We need a straight pipe wrench in the 450 mm (18 in) size for plumbers and heating fitters who carry their tools up stairs and ladders all day. It has to turn round steel pipe from 27 to 76 mm outside diameter. A normal 500 N push on the handle should give at least 140 N m and leave nothing bent. People also hang on these, so it should take 1,000 N near the end of the handle, 375 mm from the pipe, without a permanent set. Keep it under 2 kg.

The fitter sets it to the pipe with one thumb, and it must keep that setting while he works overhead. After each stroke he should get a fresh bite just by swinging back. Pipes run close together, so the whole head has to go into a 45 mm gap. Shut, it must lie in a 450 mm tray, and it has to hang on the 8 mm hooks in the vans. Sites are wet and gritty: he should be able to take the moving jaw out for cleaning without tools, and a workshop should be able to replace worn teeth with ordinary hand tools.

Plan on 20,000 a year. It's a middle-priced trade tool, neither bargain-bin nor premium. We're a hand-tool maker with a small shop, and two things limit us: we can put a piece through hardening only once, so anything that needs a second heat treatment has to arrive with the first one done, and final assembly is by hand at a bench.

# The design

**What the pipe does to the wrench**

The working case is 500 N at about 330 mm from the pipe's centre, 165 N m. The abuse case is 1,000 N at 375 mm, 375 N m.

The smallest pipe is the hardest on the jaws. On 27 mm, 165 N m is a couple of 165 / 0.027 = 6.1 kN across the pipe. It pushes the moving jaw out sideways, and the jaw's lengthwise pull has to balance that. With the layout below, the pull is 6.1 × 81 / (35 + 12) = about 10.5 kN. Here 81 mm is the distance from the teeth to the jaw's tipping point, 35 mm is from the pipe's contact to the shank's axis, and 12 mm is a cautious figure for how far behind the axis the nut bears; its seat is centred at about 14 mm. Body weight multiplies everything by 375 / 165 = 2.3, which makes the pull 24 kN.

**Adjusting, gripping and letting go**

| Choice | Taken | Alternative | Why it loses |
|---|---|---|---|
| Setting the opening | Nut on a threaded shank | Sliding jaw with 5 mm notches | Rocking closes the gap by only about 2 mm (46 × tan 2.5°), so many pipes would fall between notches |
| Letting the jaw rock | Shank floats in a flared passage between two springs | Separate housing on a hinge pin | A 10 mm pin would carry 24 kN (153 MPa in double shear), but it adds a housing and a pin to make and fit |
| Handle | Aluminium | Cast iron | The steel pieces weigh about 1 kg. That leaves 1 kg, or 140 cm³ of iron, against about 250 cm³ here, so thin walls round the passage and a narrow grip |

The hook jaw is an L whose flat shank runs through the handle's head. A push toward the open side of the jaws makes the pipe drag the hook's teeth toward the mouth. The toothed faces open 6° toward the mouth, or 3.5° at full bite. The shank tips forward, which narrows the gap, and the teeth sink in. Lifting the handle tips it back, and the teeth slide. The two rows lean opposite ways, so both bite in the same sense of rotation.

The shank tips 2.5° each way in the passage's throat, 51 mm along the handle. A coil spring pushes it forward with 30 N at 20 mm from the throat, and a bowed leaf pushes it back with 22 N at 26 mm. That is about 0.6 N m each, so the jaw returns to the middle for the next bite.

**Thread and nut**

The thread is trapezoidal, 30 × 5 mm, cut on the shank's two narrow edges only. The flat shank cannot turn in its passage, so one turn moves it 5 mm. The lead angle is atan(5 / (π × 27.5)) = 3.3°, below the friction angle of about 5.7° at a coefficient of 0.1, so the setting holds.

The nut is 42 mm across, 4.5 mm proud of each side of the 33 mm housing, so the thumb finds it and the head still enters the 45 mm gap. It is 23 mm wide in a 25 mm gap. It stays full on the thread up to 80 mm of opening. There is no stop beyond that: past 110 mm, one more turn frees the jaw and nut for cleaning. A line across each flat of the shank, broken by the flat's forged recess into two strokes of about 3 mm, marks the limit: it comes clear of the housing at 80 mm. It is milled 0.7 mm deep before the shank is blackened, so it stays black, 0.3 mm deep, when the flats are ground bright.

When the jaw bites, the nut tilts with the shank. The rear of its seat therefore leans 2.5°, so the nut lies flat there over about 165 mm². At 10.5 kN that is 64 MPa on aluminium with a yield of about 185 MPa, and at 24 kN it is 145 MPa. A 38 mm nut would lie on only about 105 mm² and dent its seat under body weight, at 230 MPa.

**Hook jaw**

The neck is about 28.5 × 13.8 mm, with 4 mm rounds on its edges. On a 50 mm pipe the pull is about 5.9 kN at 46 mm from the axis, 270 N m. Over a modulus of about 1,550 mm³ that is 175 MPa, plus 16 MPa of tension; the side load on the teeth bends the neck the other way and relieves it. The inside corner is worse, an estimated 415 MPa on the smallest pipe at working load. Its radius is 9 mm, which clears the housing's edge by about 0.8 mm with the jaws shut. The steel yields at about 1,050 MPa.

**Heel jaw: hard teeth on a soft handle**

Aluminium cannot carry teeth that bite steel, so the heel is a separate steel jaw on a milled seat. Its side load goes into a shoulder 4.5 mm high, and the pin only keeps it from falling out. A punch removes the pin when the teeth are worn.

**Handle**

The handle ends 377 mm past the datum at its head. The grip is an I-beam with a 10 mm web. At 150 mm along, the push gives 500 × 155 mm = 78 N m over about 3,900 mm³, or 20 MPa. Body weight gives about 50 MPa. The grip narrows to about 24 mm and swells again at the end so that the hand does not slide off. The hanging eye is at least 10 mm wide.

**Materials and processes at 20,000 a year**

| Piece | Material | Process | What it asks of the shape |
|---|---|---|---|
| Handle | A356-T6 | Gravity die cast round a sand core, milled, drilled, edges broken, powder coated | 3° draft, round edges, 1.5 mm of stock at the nut's gap; passage left as cast |
| Hook jaw | 42CrMo4 | Forged; shank turned and threaded, teeth and 80 mm line milled, teeth induction hardened, blackened, flats ground | 7° draft, 1 mm to turn, 0.4 mm to grind |
| Heel jaw | 16MnCr5 | Forged, milled, drilled, teeth carburised, quenched and tempered, sides ground, oiled | 5° draft on the block, 2.2 mm of stock on seat and teeth |
| Nut | C45 | Turned, knurled, threaded, thread ends milled back, tumbled, hardened, blackened | Through thread, chamfered mouths, 0.5 mm of thread play |
| Leaf spring | Spring steel, 0.7 mm | Progressive die, hardened, tumbled, oiled | Inside bends of 2.8 mm, four thicknesses |
| Coil spring | Spring steel, 1.2 mm wire | Coiled cold, closed ends, oiled | 9.1 mm free, 8 mm fitted |
| Heel pin | Bought, ISO 8752, 5 × 24 | – | A plain 5 mm hole |

Single hardening settles two orders. The hook forging arrives quenched and tempered to 38–41 HRC, and we harden only its teeth. The heel gets hard teeth and a tough body from one carburise and quench. The handle casting arrives in T6.

**Assembly at the bench**

1. Seat the heel jaw with its lug in the slot, and press in the pin.
2. Feed the coil spring through the passage into its pocket. Hold it down with a blade.
3. Slide in the leaf spring until the coil drops between the wings of its pad.
4. Hold the nut in its gap, push the shank up to it, and draw the jaw in by turning the nut.
5. Oil the thread, run the full travel, and try grip and release on a bar.

**Check against the brief**

| Target | Verdict |
|---|---|
| Pipe 27 to 76 mm | Met: 80 mm of travel with the nut full on its thread |
| 140 N m from 500 N | Met: about 160 N m on the smallest pipe, where the lever is shortest |
| No set at 500 N | Not shown yet, and to be tested: nut seat 64 of 185 MPa, hook corner 415 of 1,050 MPa; the shank's bearing on the passage wall is not worked out, and must be before release |
| No set at 1,000 N, 375 mm | Missed as it stands: the shank's bearing on the passage wall is not worked out. Before release that must be done at this load, and the wall strengthened if it would dent. On the smallest pipes the nut's seat holds, with 24 kN / 165 mm² = 145 of 185 MPa, and the hook's corner is estimated at 940 MPa, just under yield |
| Under 2 kg | Met: about 1.65 kg |
| Thumb setting that holds | Self-locking by its lead angle; thumb effort to be tested |
| Fresh bite on the back swing | To be tested |
| 45 mm gap | Met: 42 mm over the nut |
| 450 mm tray | Met: about 408 mm shut |
| 8 mm hook | Met: 10 mm at the eye's narrow end |
| Wet and grit | To be tested; the blackened steel relies on oil |
| Jaw out without tools | Met |
| Worn teeth replaced | Met: hammer and punch for the heel, none for the hook |
| Middle price | Not costed; pieces and bench time must be priced before release |

**Weak spots**

The model does not yet have anything to strengthen the passage wall where the shank bears on it, should the sum still to be done call for it.

- This is no heavy-duty wrench. A proof torque of 2,265 N m would bend it: on a 50 mm bar the hook's neck is estimated to yield from about 960 N m and the handle to bend from about 1,350 N m. It must not be sold with that rating.
- With no opening stop, a careless user can work beyond 80 mm on a partly engaged nut. The jaw can then come off under his pull and he can fall. The line on the shank warns him, but it does not stop him. This stays open: the wrench needs a stop at 80 mm that the hand can release for cleaning, and the model has none yet.
- Wide open, the jaw's own weight tips it about 1° against the springs.
- The heavy head of the casting feeds with little margin. The first castings should be sectioned or X-rayed there and in the housing's rear wall.
- Each lot of hook forgings needs a hardness check on arrival.
- The nut's thread runs out in a thin sliver, and its knurl has sharp edges, as does the handle where it is milled. The sliver is therefore milled back and the nut tumbled before it is hardened, and the handle's edges are broken by 0.5 mm before it is coated. The model shows all these edges as they are before that.

design.py (build123d, millimetres) builds the pieces and their assembly, and ends with product, the parts list, where each made piece names the folder of its shop programs. Its other words: bodies: what moves as one, the first standing still; joins: how the copies of a body hold; joints: a tree, each at 0 in the pose drawn; after: joints that move first; flexible: thin and springy; stops: copies that meet at the end of a range; couples: gears, screws, belts and cables; springs: their two ends; order: each copy with the way it comes from, and how far; show: about six seconds of the product at work; stands: false if it is held, hung or bolted down; comes_out: pulls right out; slack: loose by nature, but captive; bends: pressed aside as the other moves; yearly: how many are made in a year; spec: the ratings, loads, sizes and flows of such a product.

FILE: design.py
"""Straight aluminium pipe wrench, size 450 (18 in). X runs along the handle, the jaws open to -Y, and Z = 0 of handle, jaws, nut and leaf is the middle plane."""
from functools import cache
from math import cos, radians, sin, tan

from build123d import *


def both_sides(corners):
    """Corners (x, y, radius) out along -Y and back along +Y."""
    return [(x, -y, r) for x, y, r in corners] + corners[::-1]


# Thread: trapezoidal 30 x 5, right-handed
THREAD_D, PITCH, THREAD_DEPTH, THREAD_ANGLE, THREAD_ROOT = 30, 5, 2.5, 30, 2
THREAD_PLAY = 0.5  # on the diameter
AXIS_Y = 46  # from the handle's centre line to the shank's
OPENING = 80  # with the nut full on its thread; takes 2 1/2 in pipe, 76.1 outside
RUN_OFF = 110  # there is no opening stop: here the last turn of thread is in the nut, and one more frees both
ROCK, THROAT_X, THROAT_PLAY = 2.5, 51, 0.8  # the shank rocks so many degrees each way in the throat of its passage, which is left as cast

# Both jaws
JAW_T, TOOTH_PITCH, TOOTH_SLOPE, ROOT_R = 25, 4, 30, 0.5
FORGE_DRAFT, STOCK, GRIND = 7, 1, 0.4  # stock to cut and to grind

# Nut
NUT_X, NUT_D, NUT_W, NUT_CHAMFER, BORE_CHAMFER = 69.5, 42, 23, 0.8, 1.5  # the diameter gives the nut its seat on the aluminium
NUT_BORE = THREAD_D - 2 * THREAD_DEPTH + THREAD_PLAY
COVE_R, COVE_DEPTH = 3, 0.8
BAND_W, KNURL_COUNT, KNURL_ROWS = 8.5, 50, 4
KNURL_RELIEF = 0.08  # the knurl is rolled 0.4 deep, and drawn in low relief

# Handle; outlines are corners (x, y, radius)
CAST_DRAFT, EDGE_R, WEB_T = 3, 3, 10
GAP_W, GAP_FLOOR, GAP_R = 25, 22.5, 3
GAP_X0, GAP_X1 = NUT_X - GAP_W / 2, NUT_X + GAP_W / 2
THRUST_AT = Location((GAP_X0, AXIS_Y + 8, 0), ROCK)  # from here back the nut's seat leans, so that the nut lies flat on it at full bite
CAST_STOCK = 1.5  # on the faces that are milled
GRIP = [(200, 16, 900), (316, 11.3, 220), (377, 19, 16.5)]  # one side of the grip, which swells at its end
HEAD = [(126, 18.5, 30), (97, 37.5, 22), (GAP_X1 - CAST_STOCK, 36.5, 0), (GAP_X1 - CAST_STOCK, GAP_FLOOR + CAST_STOCK, GAP_R),
        (GAP_X0 + CAST_STOCK, GAP_FLOOR + CAST_STOCK, GAP_R), (GAP_X0 + CAST_STOCK, 75, 10), (32, 75, 70), (10, 70, 13), (2.5, 36, 90), (2.5, -22, 0), (100, -19, 900)]
TROUGH_FLOOR = [(44, -12, 6), *both_sides([(316, 4.5, 220), (369, 8.5, 7.7)]), (44, 9, 6)]
TROUGH_TOP = [(16, -17.5, 9), *both_sides([(316, 9, 215), (373.5, 13.5, 12.3)]), (23, 13.5, 9)]
TROUGH_TOP_Z = 17
TROUGH_R, TROUGH_RIM_R = 2.5, 1.5
EYE = [(343, 5, 3), (368, 6.5, 5.9)]
# x, half thickness at the front flange, half thickness at the rear flange and housing
THICKNESS = [(0, 13, 14), (10, 13, 14), (20, 12.9, 14.1), (32, 12.3, 15.2), (44, 11.5, 16.3), (56, 10.9, 16.5), (72, 10.4, 16.4), (92, 10, 15.8),
             (120, 9.5, 14.3), (160, 9, 12.4), (210, 8.6, 10.3), (260, 8.4, 8.8), (320, 8.5, 8.5), (380, 9.3, 9.3)]
CROWN = 1.5  # the housing thins by this toward its back
PASSAGE_W, PASSAGE_R, MOUTH_X, CORE_X0, CORE_X1, CORE_DRAFT, CORE_R = 15, 2.5, 8, -15, 125, 1, 1.5
# The front wall is flat from mouth to throat, so that it backs the leaf under each crest of the thread, and falls away behind: x, depth, radius
FRONT_WALL = [(CORE_X0, 0, 0), (THROAT_X, 0, 2), (THROAT_X + 4, 1.6, 8), (CORE_X1, 9.5, 0)]
STRAP_RECESS, PAD_RECESS, PAD_RECESS_L = 2.5, 3.5, 20

# Heel jaw, about the rear corner of its seat
SEAT_X, SEAT_Y, SEAT_ANGLE = 7, 20.5, 6
HEEL_AT = Location((SEAT_X, SEAT_Y, 0), SEAT_ANGLE)
HEEL_L, HEEL_H, HEEL_TEETH, HEEL_TOOTH_Y = 43.5, 11.5, 11, -3
HEEL_DRAFT, HEEL_R, HEEL_STOCK = 5, 1.5, 2.2  # stock at the parting, on teeth, seat and end
SLOT_W, SLOT_DEPTH, LUG_T, LUG_H = 9, 16.5, 8.8, 13.5
LUG_END, SLOT_Y, SLOT_R = -12, -27, 25
PIN_D, PIN_L, PIN_WALL, PIN_X, PIN_Y = 5, 24, 1, 7, -23

# Hook jaw, about the shank's axis
SHANK_T, SHANK_END = 14, 176.5
NECK_T, NECK_Y, NECK_X, WIDE_X = 13.8, -14.7, 12, 28  # the neck is forged just under the flats and the turned edges, which run out on it without a step
FLAT_START, THREAD_START, THREAD_TURNS = 1, NUT_X - 7 * PITCH, 28
RECESS_START, RECESS_END, RECESS_W, RECESS_DEPTH = 20, 170, 14, 3
# The line across the flats slants like the housing's front edge, and comes clear of it at full opening; it ends short of the thread, and the recess breaks it into two strokes of about 3
LINE_X, LINE_ANGLE, LINE_W, LINE_L, LINE_DEPTH = OPENING + 4.5, -11, 1, 20, 0.3
NECK_R = 9  # in the inside corner, as large as clears the housing when the jaws are shut
HOOK_TOOTH_X, HOOK_TOOTH_Y, HOOK_TEETH = -3, -74.4, 12
HOOK_BACK = [(-31, 9.5, 32), (-31.5, -52, 40), (-4, -77, 6), (0, NECK_Y, NECK_R), (NECK_X, NECK_Y, 20)]
# The cheek rises from the back to the flat beside the teeth: z, back x, knee y, knee radius, nose x, shoulder y
CHEEK = [(0, -31, -56, 38, -12.5, 0), (2.5, -30.3, -56.3, 37, -12.2, -0.5), (5, -28, -57.5, 35, -11.8, -2.5),
         (8.5, -20, -64, 24, -11, -8), (JAW_T / 2 + GRIND, -13, -70, 7, -10, -11)]
HOOK_TIP_Y, CHEEK_R = -75.5, 5

# Springs, about the shank's axis. The leaf is a beam on the front wall at mouth and throat, and bends over its whole span. At rest it is 0.7 lower than free and gives 22 N,
# 26 from the throat; the coil gives 30 N, 20 from it: 0.6 N m each. The wide open jaw's weight, as much again, moves it 1 degree
LEAF_T, LEAF_W, LEAF_R = 0.7, 10, 2.8
LEAF_IN = THREAD_D / 2 + 0.1
LEAF_OUT = LEAF_IN + LEAF_T
BOW_X, BOW_R, BOW_ANGLE, BOW_FREE, NOSE_L = 27, 120, 9, 5.5, 3.6  # pressed quite flat at the stop, the bow has 970 MPa
LIP_X, LIP_ANGLE, LIP_L = THROAT_X + 1.5, 20, 2
COIL_X, STRAP_W, PAD_L, WING_ANGLE, WING_L = 31, 7, 9, 30, 2.5
COIL_D, COIL_WIRE, COIL_TURNS, COIL_FITTED, COIL_FREE = 8, 1.2, 2.5, 8, 9.1


def outline(corners):
    """A face through corners (x, y, radius)."""
    with BuildSketch() as shape:
        Polygon(*[c[:2] for c in corners], align=None)
        for x, y, r in corners:
            if r:
                fillet(shape.vertices().sort_by_distance((x, y, 0))[0], r)
    return shape.sketch


def tooth_line(x, y, count, way):
    """Roots and tips of square-cornered teeth that look along way * X and lean along way * Y; the first tip is at x, y."""
    slope = radians(TOOTH_SLOPE)
    depth, run = TOOTH_PITCH * sin(slope) * cos(slope), TOOTH_PITCH * cos(slope) ** 2
    return [c for i in range(count + 1) for c in ((x - way * depth, y + way * (i * TOOTH_PITCH - run), ROOT_R), (x, y + way * i * TOOTH_PITCH, 0))]


def tooth_gaps(x, y, count, way):
    """What is cut away in front of a row of teeth; its end flanks run out."""
    line, slope, out = tooth_line(x, y, count, way)[:-1], radians(TOOTH_SLOPE), way * 3 * TOOTH_PITCH
    first, last = line[0], line[-1]
    return outline([(first[0] + out * cos(slope), first[1] - out * sin(slope), 0), *line, (last[0] + out * sin(slope), last[1] + out * cos(slope), 0)])


def thread_groove(root_r, mouth_r):
    """One turn of the thread's groove about X, starting on +Z."""
    flare = THREAD_ROOT / 2 + abs(mouth_r - root_r) * tan(radians(THREAD_ANGLE / 2))
    with BuildPart() as groove:
        with BuildLine():
            Helix(PITCH, PITCH, root_r)
        with BuildSketch(Plane.XZ):
            Polygon((root_r, -THREAD_ROOT / 2), (mouth_r, -flare), (mouth_r, flare), (root_r, THREAD_ROOT / 2), align=None)
        sweep(is_frenet=True)
    return Plane((0, 0, 0), x_dir=(0, 0, 1), z_dir=(1, 0, 0)) * groove.part


@cache
def handle_half():
    """The handle's outside above the parting: I-beam, housing, lugs and hanging eye."""
    with BuildPart() as trough:  # between the flanges, running out toward the head
        for z, corners in ((WEB_T / 2, TROUGH_FLOOR), (TROUGH_TOP_Z, TROUGH_TOP)):
            with BuildSketch(Plane.XY.offset(z)):
                add(outline(corners))
        loft(ruled=True)
        fillet(trough.faces().sort_by(Axis.Z)[0].edges(), TROUGH_R)
    with BuildPart() as half:
        for x, front, rear in THICKNESS:
            with BuildSketch(Plane.YZ.offset(x)):
                with BuildLine():
                    side = Spline((-GAP_FLOOR, front), (GAP_FLOOR, rear), (80, rear - CROWN), tangents=[(1, 0), (1, 0), (1, -0.07)])
                    Polyline(side @ 0, (-GAP_FLOOR, -1), (80, -1), side @ 1)
                make_face()
        loft()
        extrude(outline(both_sides(GRIP) + HEAD), TROUGH_TOP_Z, taper=CAST_DRAFT, mode=Mode.INTERSECT)
        fillet(half.faces().filter_by(GeomType.BSPLINE).sort_by(SortBy.AREA)[-1].edges(), EDGE_R)
        add(trough, mode=Mode.SUBTRACT)
        fillet(half.faces().filter_by(GeomType.BSPLINE).sort_by(SortBy.AREA)[-1].inner_wires()[0].edges(), TROUGH_RIM_R)
        extrude(outline(both_sides(EYE)), TROUGH_TOP_Z, taper=-CAST_DRAFT, mode=Mode.SUBTRACT)
    return half.part


def handle_core():
    """The passage, flared both ways from its throat so that the shank can rock, its spring pockets, and the channel between the lugs"""
    flare, throat = tan(radians(ROCK)), THREAD_D / 2 + THROAT_PLAY
    land = LEAF_OUT + LEAF_W / 2 * tan(radians(CORE_DRAFT))
    front = [(x, -land - (THROAT_X - x) * flare - depth, r) for x, depth, r in FRONT_WALL]
    stop = flare - THROAT_PLAY / (THROAT_X - MOUTH_X)  # the shank meets the rear wall at the mouth
    rear = [(CORE_X1, throat + (CORE_X1 - THROAT_X) * flare, 0), (THROAT_X, throat, 20), (CORE_X0, throat + (THROAT_X - CORE_X0) * stop, 0)]
    with BuildPart() as core:
        extrude(outline(front + rear), PASSAGE_W / 2)
        draft(core.faces().filter_by(Plane.XY, reverse=True), Plane.XY, CORE_DRAFT)
        fillet(core.faces().sort_by(Axis.Z)[-1].edges(), PASSAGE_R)
        mirror(about=Plane.XY)
        # Recesses for the strap, which keeps the leaf in its place, and for the pad
        for y, z, size in ((0, -PASSAGE_W / 2, (STRAP_W + 2, 2 * (LEAF_OUT + STRAP_RECESS), 2 * STRAP_RECESS)),
                           (LEAF_OUT, 0, (PAD_RECESS_L, 2 * PAD_RECESS, SHANK_T))):
            with BuildPart() as recess:
                with Locations((COIL_X, y, z)):
                    Box(*size)
                fillet(recess.edges(), CORE_R)
        with BuildSketch(Plane.XZ), Locations((COIL_X, 0)):  # pocket for the coil spring
            Circle(COIL_D / 2 + 1)
        extrude(amount=-LEAF_OUT - COIL_FITTED)
        fillet(core.faces().filter_by(Plane.XZ).sort_by(Axis.Y)[-1].edges(), 1)
    return Pos(0, AXIS_Y) * core.part


def make_handle():
    with BuildPart() as handle:
        add(handle_half())
        mirror(about=Plane.XY)
        add(handle_core(), mode=Mode.SUBTRACT)
        with BuildSketch(), Locations((NUT_X, GAP_FLOOR)):  # gap for the nut
            RectangleRounded(GAP_W, 2 * NUT_D, GAP_R, align=(Align.CENTER, Align.MIN))
        extrude(amount=JAW_T, both=True, mode=Mode.SUBTRACT)
        with Locations(THRUST_AT):
            Box(GAP_W / 2, NUT_D, 2 * JAW_T, align=(Align.MIN, Align.MIN, Align.CENTER), mode=Mode.SUBTRACT)
        with BuildSketch(HEEL_AT):  # heel seat, and the shoulder that takes the heel's side load
            RectangleRounded(2 * HEEL_H, 2 * HEEL_L, ROOT_R, align=Align.MAX)
        extrude(amount=JAW_T, both=True, mode=Mode.SUBTRACT)
        with Locations(HEEL_AT * Pos(PIN_X, PIN_Y)):
            Hole(PIN_D / 2)
        with BuildSketch(HEEL_AT), Locations((SLOT_DEPTH - SLOT_R, SLOT_Y - HEEL_L / 2)):  # slot for the heel's lug; it runs out toward the shoulder
            SlotCenterToCenter(HEEL_L, 2 * SLOT_R, rotation=90)
        extrude(amount=SLOT_W / 2, both=True, mode=Mode.SUBTRACT)
    return handle.part


@cache
def hook_half():
    """The hook jaw as forged, above the parting."""
    wide, top = THREAD_D / 2 + STOCK, SHANK_T / 2 + GRIND
    shank = [(WIDE_X, wide, 20), (SHANK_END, wide, wide - 0.5)]
    with BuildPart() as hook:
        extrude(outline(both_sides(shank) + HOOK_BACK), top)
        draft(hook.faces().filter_by(Plane.XY, reverse=True), Plane.XY, FORGE_DRAFT)
        ramp = [(-SHANK_END, NECK_T / 2, 0), (NECK_X, NECK_T / 2, 20), (RECESS_START, top, 20), (SHANK_END, top, 0), (0, JAW_T, 0)]
        extrude(Plane.XZ * outline(ramp), SHANK_END, both=True, mode=Mode.SUBTRACT)  # the sides ramp down to the neck
        fillet(hook.edges().group_by(Axis.Z)[-1].sort_by(Axis.Y)[-1], 4)  # runs on all round
        with BuildSketch(Plane.XY.offset(top)), Locations(((RECESS_START + RECESS_END) / 2, 0)):
            SlotOverall(RECESS_END - RECESS_START, RECESS_W)
        extrude(amount=-RECESS_DEPTH - GRIND, taper=2 * FORGE_DRAFT, mode=Mode.SUBTRACT)
        fillet(hook.faces().filter_by(Plane.XY).sort_by(Axis.Z)[1].edges(), 2)
        for z, back, knee, knee_r, nose, shoulder in CHEEK:
            lean = z * tan(radians(FORGE_DRAFT))
            tip, back_r = HOOK_TIP_Y + lean, -back - lean - CHEEK_R - 1
            with BuildSketch(Plane.XY.offset(z)):
                add(outline([(-lean, tip, 1.5), (-lean, shoulder, CHEEK_R), (back, shoulder, back_r), (back, knee, knee_r), (nose, tip, 3)]))
        loft()
    return hook.part


def make_hook_jaw():
    with BuildPart() as hook:
        add(hook_half())
        mirror(about=Plane.XY)
        for side in (Plane.XY, Plane.XY.rotated((180, 0, 0))):  # ground flats on cheeks and shank
            with Locations(side.offset(JAW_T / 2)):
                Box(SHANK_END, SHANK_END, 2, align=(Align.CENTER, Align.CENTER, Align.MIN), mode=Mode.SUBTRACT)
            with Locations(side.offset(SHANK_T / 2)), Locations((FLAT_START, 0)):
                Box(SHANK_END, NUT_D, 2, align=(Align.MIN, Align.CENTER, Align.MIN), mode=Mode.SUBTRACT)
        extrude(tooth_gaps(HOOK_TOOTH_X, HOOK_TOOTH_Y, HOOK_TEETH, 1), JAW_T, both=True, mode=Mode.SUBTRACT)
        with BuildSketch(Plane.YZ.offset(NECK_X)):  # the shank's edges are turned, then threaded
            Circle(NUT_D / 2)
            Circle(THREAD_D / 2, mode=Mode.SUBTRACT)
        extrude(amount=SHANK_END, mode=Mode.SUBTRACT)
        groove = thread_groove(THREAD_D / 2 - THREAD_DEPTH, THREAD_D / 2 + 0.5)
        with Locations((THREAD_START, 0)), GridLocations(PITCH, 0, THREAD_TURNS, 1, align=Align.MIN):
            add(groove, mode=Mode.SUBTRACT)
        with Locations(*[Location((LINE_X, 0, z), LINE_ANGLE) for z in (-SHANK_T / 2, SHANK_T / 2)]):  # the line that shows full opening
            Box(LINE_W, LINE_L, 2 * LINE_DEPTH, mode=Mode.SUBTRACT)
    return hook.part


@cache
def heel_half():
    """The heel jaw as forged, above the parting."""
    with BuildPart() as heel:
        lug = [(-2, HEEL_R - HEEL_L, 0), (LUG_H, HEEL_R - HEEL_L, 2), (LUG_H + 2, LUG_END + STOCK, 12), (-2, LUG_END + STOCK, 0)]
        extrude(outline(lug), LUG_T, taper=FORGE_DRAFT)
        with BuildSketch(Plane.XZ), Locations((STOCK, LUG_T / 2 + STOCK)):  # the lug's side, round at its root
            RectangleRounded(JAW_T, JAW_T, 2.5, align=Align.MIN)
        extrude(amount=HEEL_L, mode=Mode.SUBTRACT)
        with BuildSketch(), Locations((HEEL_STOCK, HEEL_STOCK)):  # the block that takes the teeth
            RectangleRounded(HEEL_H + 2 * HEEL_STOCK, HEEL_L + HEEL_STOCK, HEEL_R, align=Align.MAX)
        extrude(amount=JAW_T / 2 + GRIND, taper=HEEL_DRAFT)
    return heel.part


def make_heel_jaw():
    with BuildPart() as heel:
        add(heel_half())
        mirror(about=Plane.XY)
        Box(HEEL_L, 3 * HEEL_L, JAW_T, mode=Mode.INTERSECT)  # ground sides
        with BuildSketch(Plane.XZ), GridLocations(0, JAW_T + LUG_T, 1, 2):  # the seat on each side of the lug
            RectangleRounded(JAW_T, JAW_T, ROOT_R, align=(Align.MIN, Align.CENTER))
        extrude(amount=2 * HEEL_L, both=True, mode=Mode.SUBTRACT)
        # The seat behind the lug, the end that meets the shoulder, and a chamfer between them
        end = [(-ROOT_R, 0, 0), (0, -ROOT_R, 0), (0, LUG_END, ROOT_R), (JAW_T, LUG_END, 0), (JAW_T, 5, 0), (-JAW_T, 5, 0), (-JAW_T, 0, 0)]
        extrude(outline(end), JAW_T, both=True, mode=Mode.SUBTRACT)
        extrude(tooth_gaps(-HEEL_H, HEEL_TOOTH_Y, HEEL_TEETH, -1), JAW_T, both=True, mode=Mode.SUBTRACT)
        with Locations((PIN_X, PIN_Y)):
            Hole(PIN_D / 2)
    return heel.part


def make_nut():
    step, across = BAND_W / (KNURL_ROWS + 1), NUT_D / 2 * radians(180 / KNURL_COUNT)
    with BuildPart() as diamond:  # one point of the knurl
        with BuildSketch(Plane.XY.offset(NUT_D / 2)):
            Polygon((step, 0), (0, across), (-step, 0), (0, -across))
            offset(amount=-0.2)
        extrude(amount=-0.3)
    with BuildPart() as nut:
        with BuildSketch() as wall:
            with Locations((0, NUT_BORE / 2)):
                Rectangle(NUT_W, (NUT_D - NUT_BORE) / 2, align=(Align.CENTER, Align.MIN))
            chamfer(wall.vertices().group_by(Axis.Y)[-1], NUT_CHAMFER)
            chamfer(wall.vertices().group_by(Axis.Y)[0], BORE_CHAMFER)
            with Locations((0, NUT_D / 2 - COVE_DEPTH + COVE_R)):
                Circle(COVE_R, mode=Mode.SUBTRACT)
            with Locations((0, NUT_D / 2)):
                Rectangle(NUT_W, 2 * KNURL_RELIEF, mode=Mode.SUBTRACT)
        revolve(axis=Axis.X)
        groove = thread_groove((THREAD_D + THREAD_PLAY) / 2, NUT_BORE / 2 - 0.5)
        with GridLocations(PITCH, 0, 8, 1):
            add(groove, mode=Mode.SUBTRACT)
        with Locations(*[Pos(side * (NUT_W / 2 - NUT_CHAMFER - row * step), 0) * Rot(X=360 * (k + row / 2) / KNURL_COUNT)
                         for side in (-1, 1) for row in range(1, KNURL_ROWS + 1) for k in range(KNURL_COUNT)]):
            add(diamond)
    return nut.part


def ski(x0, x1, *ends):
    """A strip that lies on the shank's +Y edge from x0 to x1; each end (radius, angle, straight length) turns away from it."""
    with BuildPart() as strip:
        with BuildSketch():
            with BuildLine():
                Line((x0, LEAF_IN + LEAF_T / 2), (x1, LEAF_IN + LEAF_T / 2))
                for x, way, (radius, angle, length) in zip((x0, x1), (-1, 1), ends):
                    bend = JernArc((x, LEAF_IN + LEAF_T / 2), (way, 0), radius + LEAF_T / 2, way * angle)
                    PolarLine(bend @ 1, length, direction=bend % 1)
            trace(line_width=LEAF_T)
        extrude(amount=LEAF_W / 2, both=True)
    return strip.part


def make_leaf_spring():
    """A bowed leaf on the shank's front edge, which keeps the thread off the aluminium, and a strap round one side to the coil's pad"""
    with BuildPart() as leaf:
        with BuildSketch(Plane.YZ.offset(COIL_X)):  # strap
            with Locations((0, -LEAF_W / 2 - LEAF_R + LEAF_IN)):
                RectangleRounded(2 * LEAF_OUT, 2 * LEAF_OUT, LEAF_R + LEAF_T)
                RectangleRounded(2 * LEAF_IN, 2 * LEAF_IN, LEAF_R, mode=Mode.SUBTRACT)
        extrude(amount=STRAP_W / 2, both=True)
        split(bisect_by=Plane.XY, keep=Keep.BOTTOM)
        add(ski(BOW_X, LIP_X, (BOW_R, BOW_ANGLE, NOSE_L), (LEAF_R, LIP_ANGLE, LIP_L)), rotation=(180, 0, 0))
        wing = (LEAF_R, WING_ANGLE, WING_L)  # the pad's wings lead the thread in, and hold the coil between them
        add(ski(COIL_X - PAD_L / 2, COIL_X + PAD_L / 2, wing, wing))
    return leaf.part


def make_coil_spring():
    with BuildPart() as coil:
        with BuildSketch():
            Circle(COIL_D / 2)
            Circle(COIL_D / 2 - COIL_WIRE, mode=Mode.SUBTRACT)
        extrude(amount=COIL_FITTED)
    return coil.part

def make_heel_pin():
    """Slotted spring pin ISO 8752, as it sits in its hole."""
    with BuildPart() as pin:
        Cylinder(PIN_D / 2, PIN_L)
        chamfer(pin.edges().filter_by(GeomType.CIRCLE), 0.4)
        Hole(PIN_D / 2 - PIN_WALL)
        Box(PIN_D, 0.6, PIN_L, align=(Align.MIN, Align.CENTER, Align.CENTER), mode=Mode.SUBTRACT)
    return pin.part


MID_Z = NUT_D / 2
PIVOT, NUT_AT = [THROAT_X, AXIS_Y, MID_Z], [NUT_X, AXIS_Y, MID_Z]

if __name__ == "__main__":
    middle, shank = Location((0, 0, MID_Z)), Location((0, AXIS_Y, MID_Z))
    assembly = Compound(children=[
        middle * make_handle(),  # Handle-1
        middle * HEEL_AT * make_heel_jaw(),  # Heel jaw-1
        middle * HEEL_AT * Location((PIN_X, PIN_Y)) * make_heel_pin(),  # Heel pin-1
        shank * make_hook_jaw(),  # Hook jaw-1
        Location(NUT_AT) * make_nut(),  # Nut-1
        shank * make_leaf_spring(),  # Leaf spring-1
        shank * Location((COIL_X, LEAF_OUT, 0), (-90, 0, 0)) * make_coil_spring(),  # Coil spring-1
    ])

product = {
    "name": "Aluminium pipe wrench, 450 mm",
    "yearly": 20000,

    "pieces": {
        "Handle": {"folder": "handle", "material": "aluminium A356", "finish": "#a3a198 paint"},  # the grade is A356-T6
        "Hook jaw": {"folder": "hook_jaw", "material": "alloy steel 42CrMo4", "finish": "blackened steel"},  # the flats are bright
        "Heel jaw": {"folder": "heel_jaw", "material": "case-hardening steel 16MnCr5", "finish": "steel"},  # only the sides are bright
        "Nut": {"folder": "nut", "material": "steel C45", "finish": "blackened steel"},
        "Leaf spring": {"folder": "leaf_spring", "material": "spring steel", "finish": "steel", "flexible": True},
        "Coil spring": {"folder": "coil_spring", "material": "spring steel", "finish": "steel"},
        "Heel pin": {"bought": "slotted spring pin ISO 8752 5 x 24", "material": "spring steel", "finish": "blackened steel", "grams": 2.3},
    },
    "bodies": {"handle": ["Handle-1", "Heel jaw-1", "Heel pin-1", "Coil spring-1"], "guide": ["Leaf spring-1"], "hook": ["Hook jaw-1"], "nut": ["Nut-1"]},
    "joins": [["Heel pin-1", "Handle-1", "press"], ["Heel pin-1", "Heel jaw-1", "press"]],  # the pin springs out in cheeks and lug, and gives until seat and shoulder take the load
    "joints": [
        # There is no hinge pin: the hook jaw floats, loose but captive, between the two springs, and tips with the leaf in the passage's throat
        {"name": "rock", "type": "hinge", "on": "handle", "moves": "guide", "at": PIVOT, "axis": [0, 0, 1], "range": [-ROCK, ROCK], "after": {"adjust": 1800}, "slack": True},
        # The nut rides on the shank, between housing and lugs, not on the guide; its thread (3.3 degrees of lead) locks itself
        {"name": "adjust", "type": "hinge", "on": "guide", "moves": "nut", "at": NUT_AT, "axis": [1, 0, 0], "range": [0, 360 * RUN_OFF / PITCH]},
        {"name": "open", "type": "slide", "on": "guide", "moves": "hook", "at": PIVOT, "axis": [-1, 0, 0], "range": [0, RUN_OFF], "comes_out": True},
    ],
    "couples": [{"follows": "open", "drive": "adjust", "ratio": PITCH / 360, "between": ["Hook jaw-1", "Nut-1"]}],
    "stops": [{"joint": "open", "at": 0, "between": ["Hook jaw-1", "Heel jaw-1"]},
              {"joint": "rock", "at": -ROCK, "between": ["Hook jaw-1", "Handle-1"]},
              {"joint": "rock", "at": ROCK, "between": ["Leaf spring-1", "Handle-1"]}],
    "springs": [{"copy": "Coil spring-1", "from": ["guide", [COIL_X, AXIS_Y + LEAF_OUT, MID_Z]], "to": ["handle", [COIL_X, AXIS_Y + LEAF_OUT + COIL_FITTED, MID_Z]]}],
    "bends": [["Leaf spring-1", "Handle-1"]],
    "order": [
        {"put": ["Handle-1"]},
        {"put": ["Heel jaw-1"], "from": [-cos(radians(SEAT_ANGLE)), -sin(radians(SEAT_ANGLE)), 0], "travel": 30},
        {"put": ["Heel pin-1"], "from": [0, 0, 1], "travel": 35},
        {"put": ["Coil spring-1"], "path": [[0, -20, 0], [-55, 0, 0]]},
        {"put": ["Leaf spring-1"], "path": [[0, 0, 1.2], [-60, 0, 0]]},  # a blade holds the coil down until it drops between the wings, and the strap into its recess
        {"put": ["Nut-1"], "from": [0, 1, 0], "travel": 55},
        {"put": ["Hook jaw-1"], "from": [-1, 0, 0], "travel": 190},  # pushed up to the nut, then drawn in by turning it
    ],
    "show": [{"move": {"adjust": 360 * OPENING / PITCH}, "seconds": 2.5}, {"move": {"rock": ROCK}, "seconds": 0.4}, {"move": {"rock": -ROCK}, "seconds": 0.4},
             {"move": {"rock": ROCK}, "seconds": 0.4}, {"move": {"rock": 0}, "seconds": 0.3}, {"move": {"adjust": 0}, "seconds": 2}],
    "stands": False,  # held in the hand; laid down, it rests on the nut and the handle
    "spec": {"size": [410, None, NUT_D], "grams": 1650,
             "work": [{"drive": "adjust", "by": "finger", "out": "open", "travel": RUN_OFF}],
             # A hand's push (165 N m) is the working load. The second is a heavy-duty standard's proof load (2,265 N m), which this
             # slim wrench does not bear without a set in the hook's neck and the handle. Both act 330 from the middle of a 50 bar.
             "loads": [{"on": "Handle-1", "newtons": push, "way": [0, -1, 0], "at": [305, 12, MID_Z]} for push in (500, 6860)]},
}
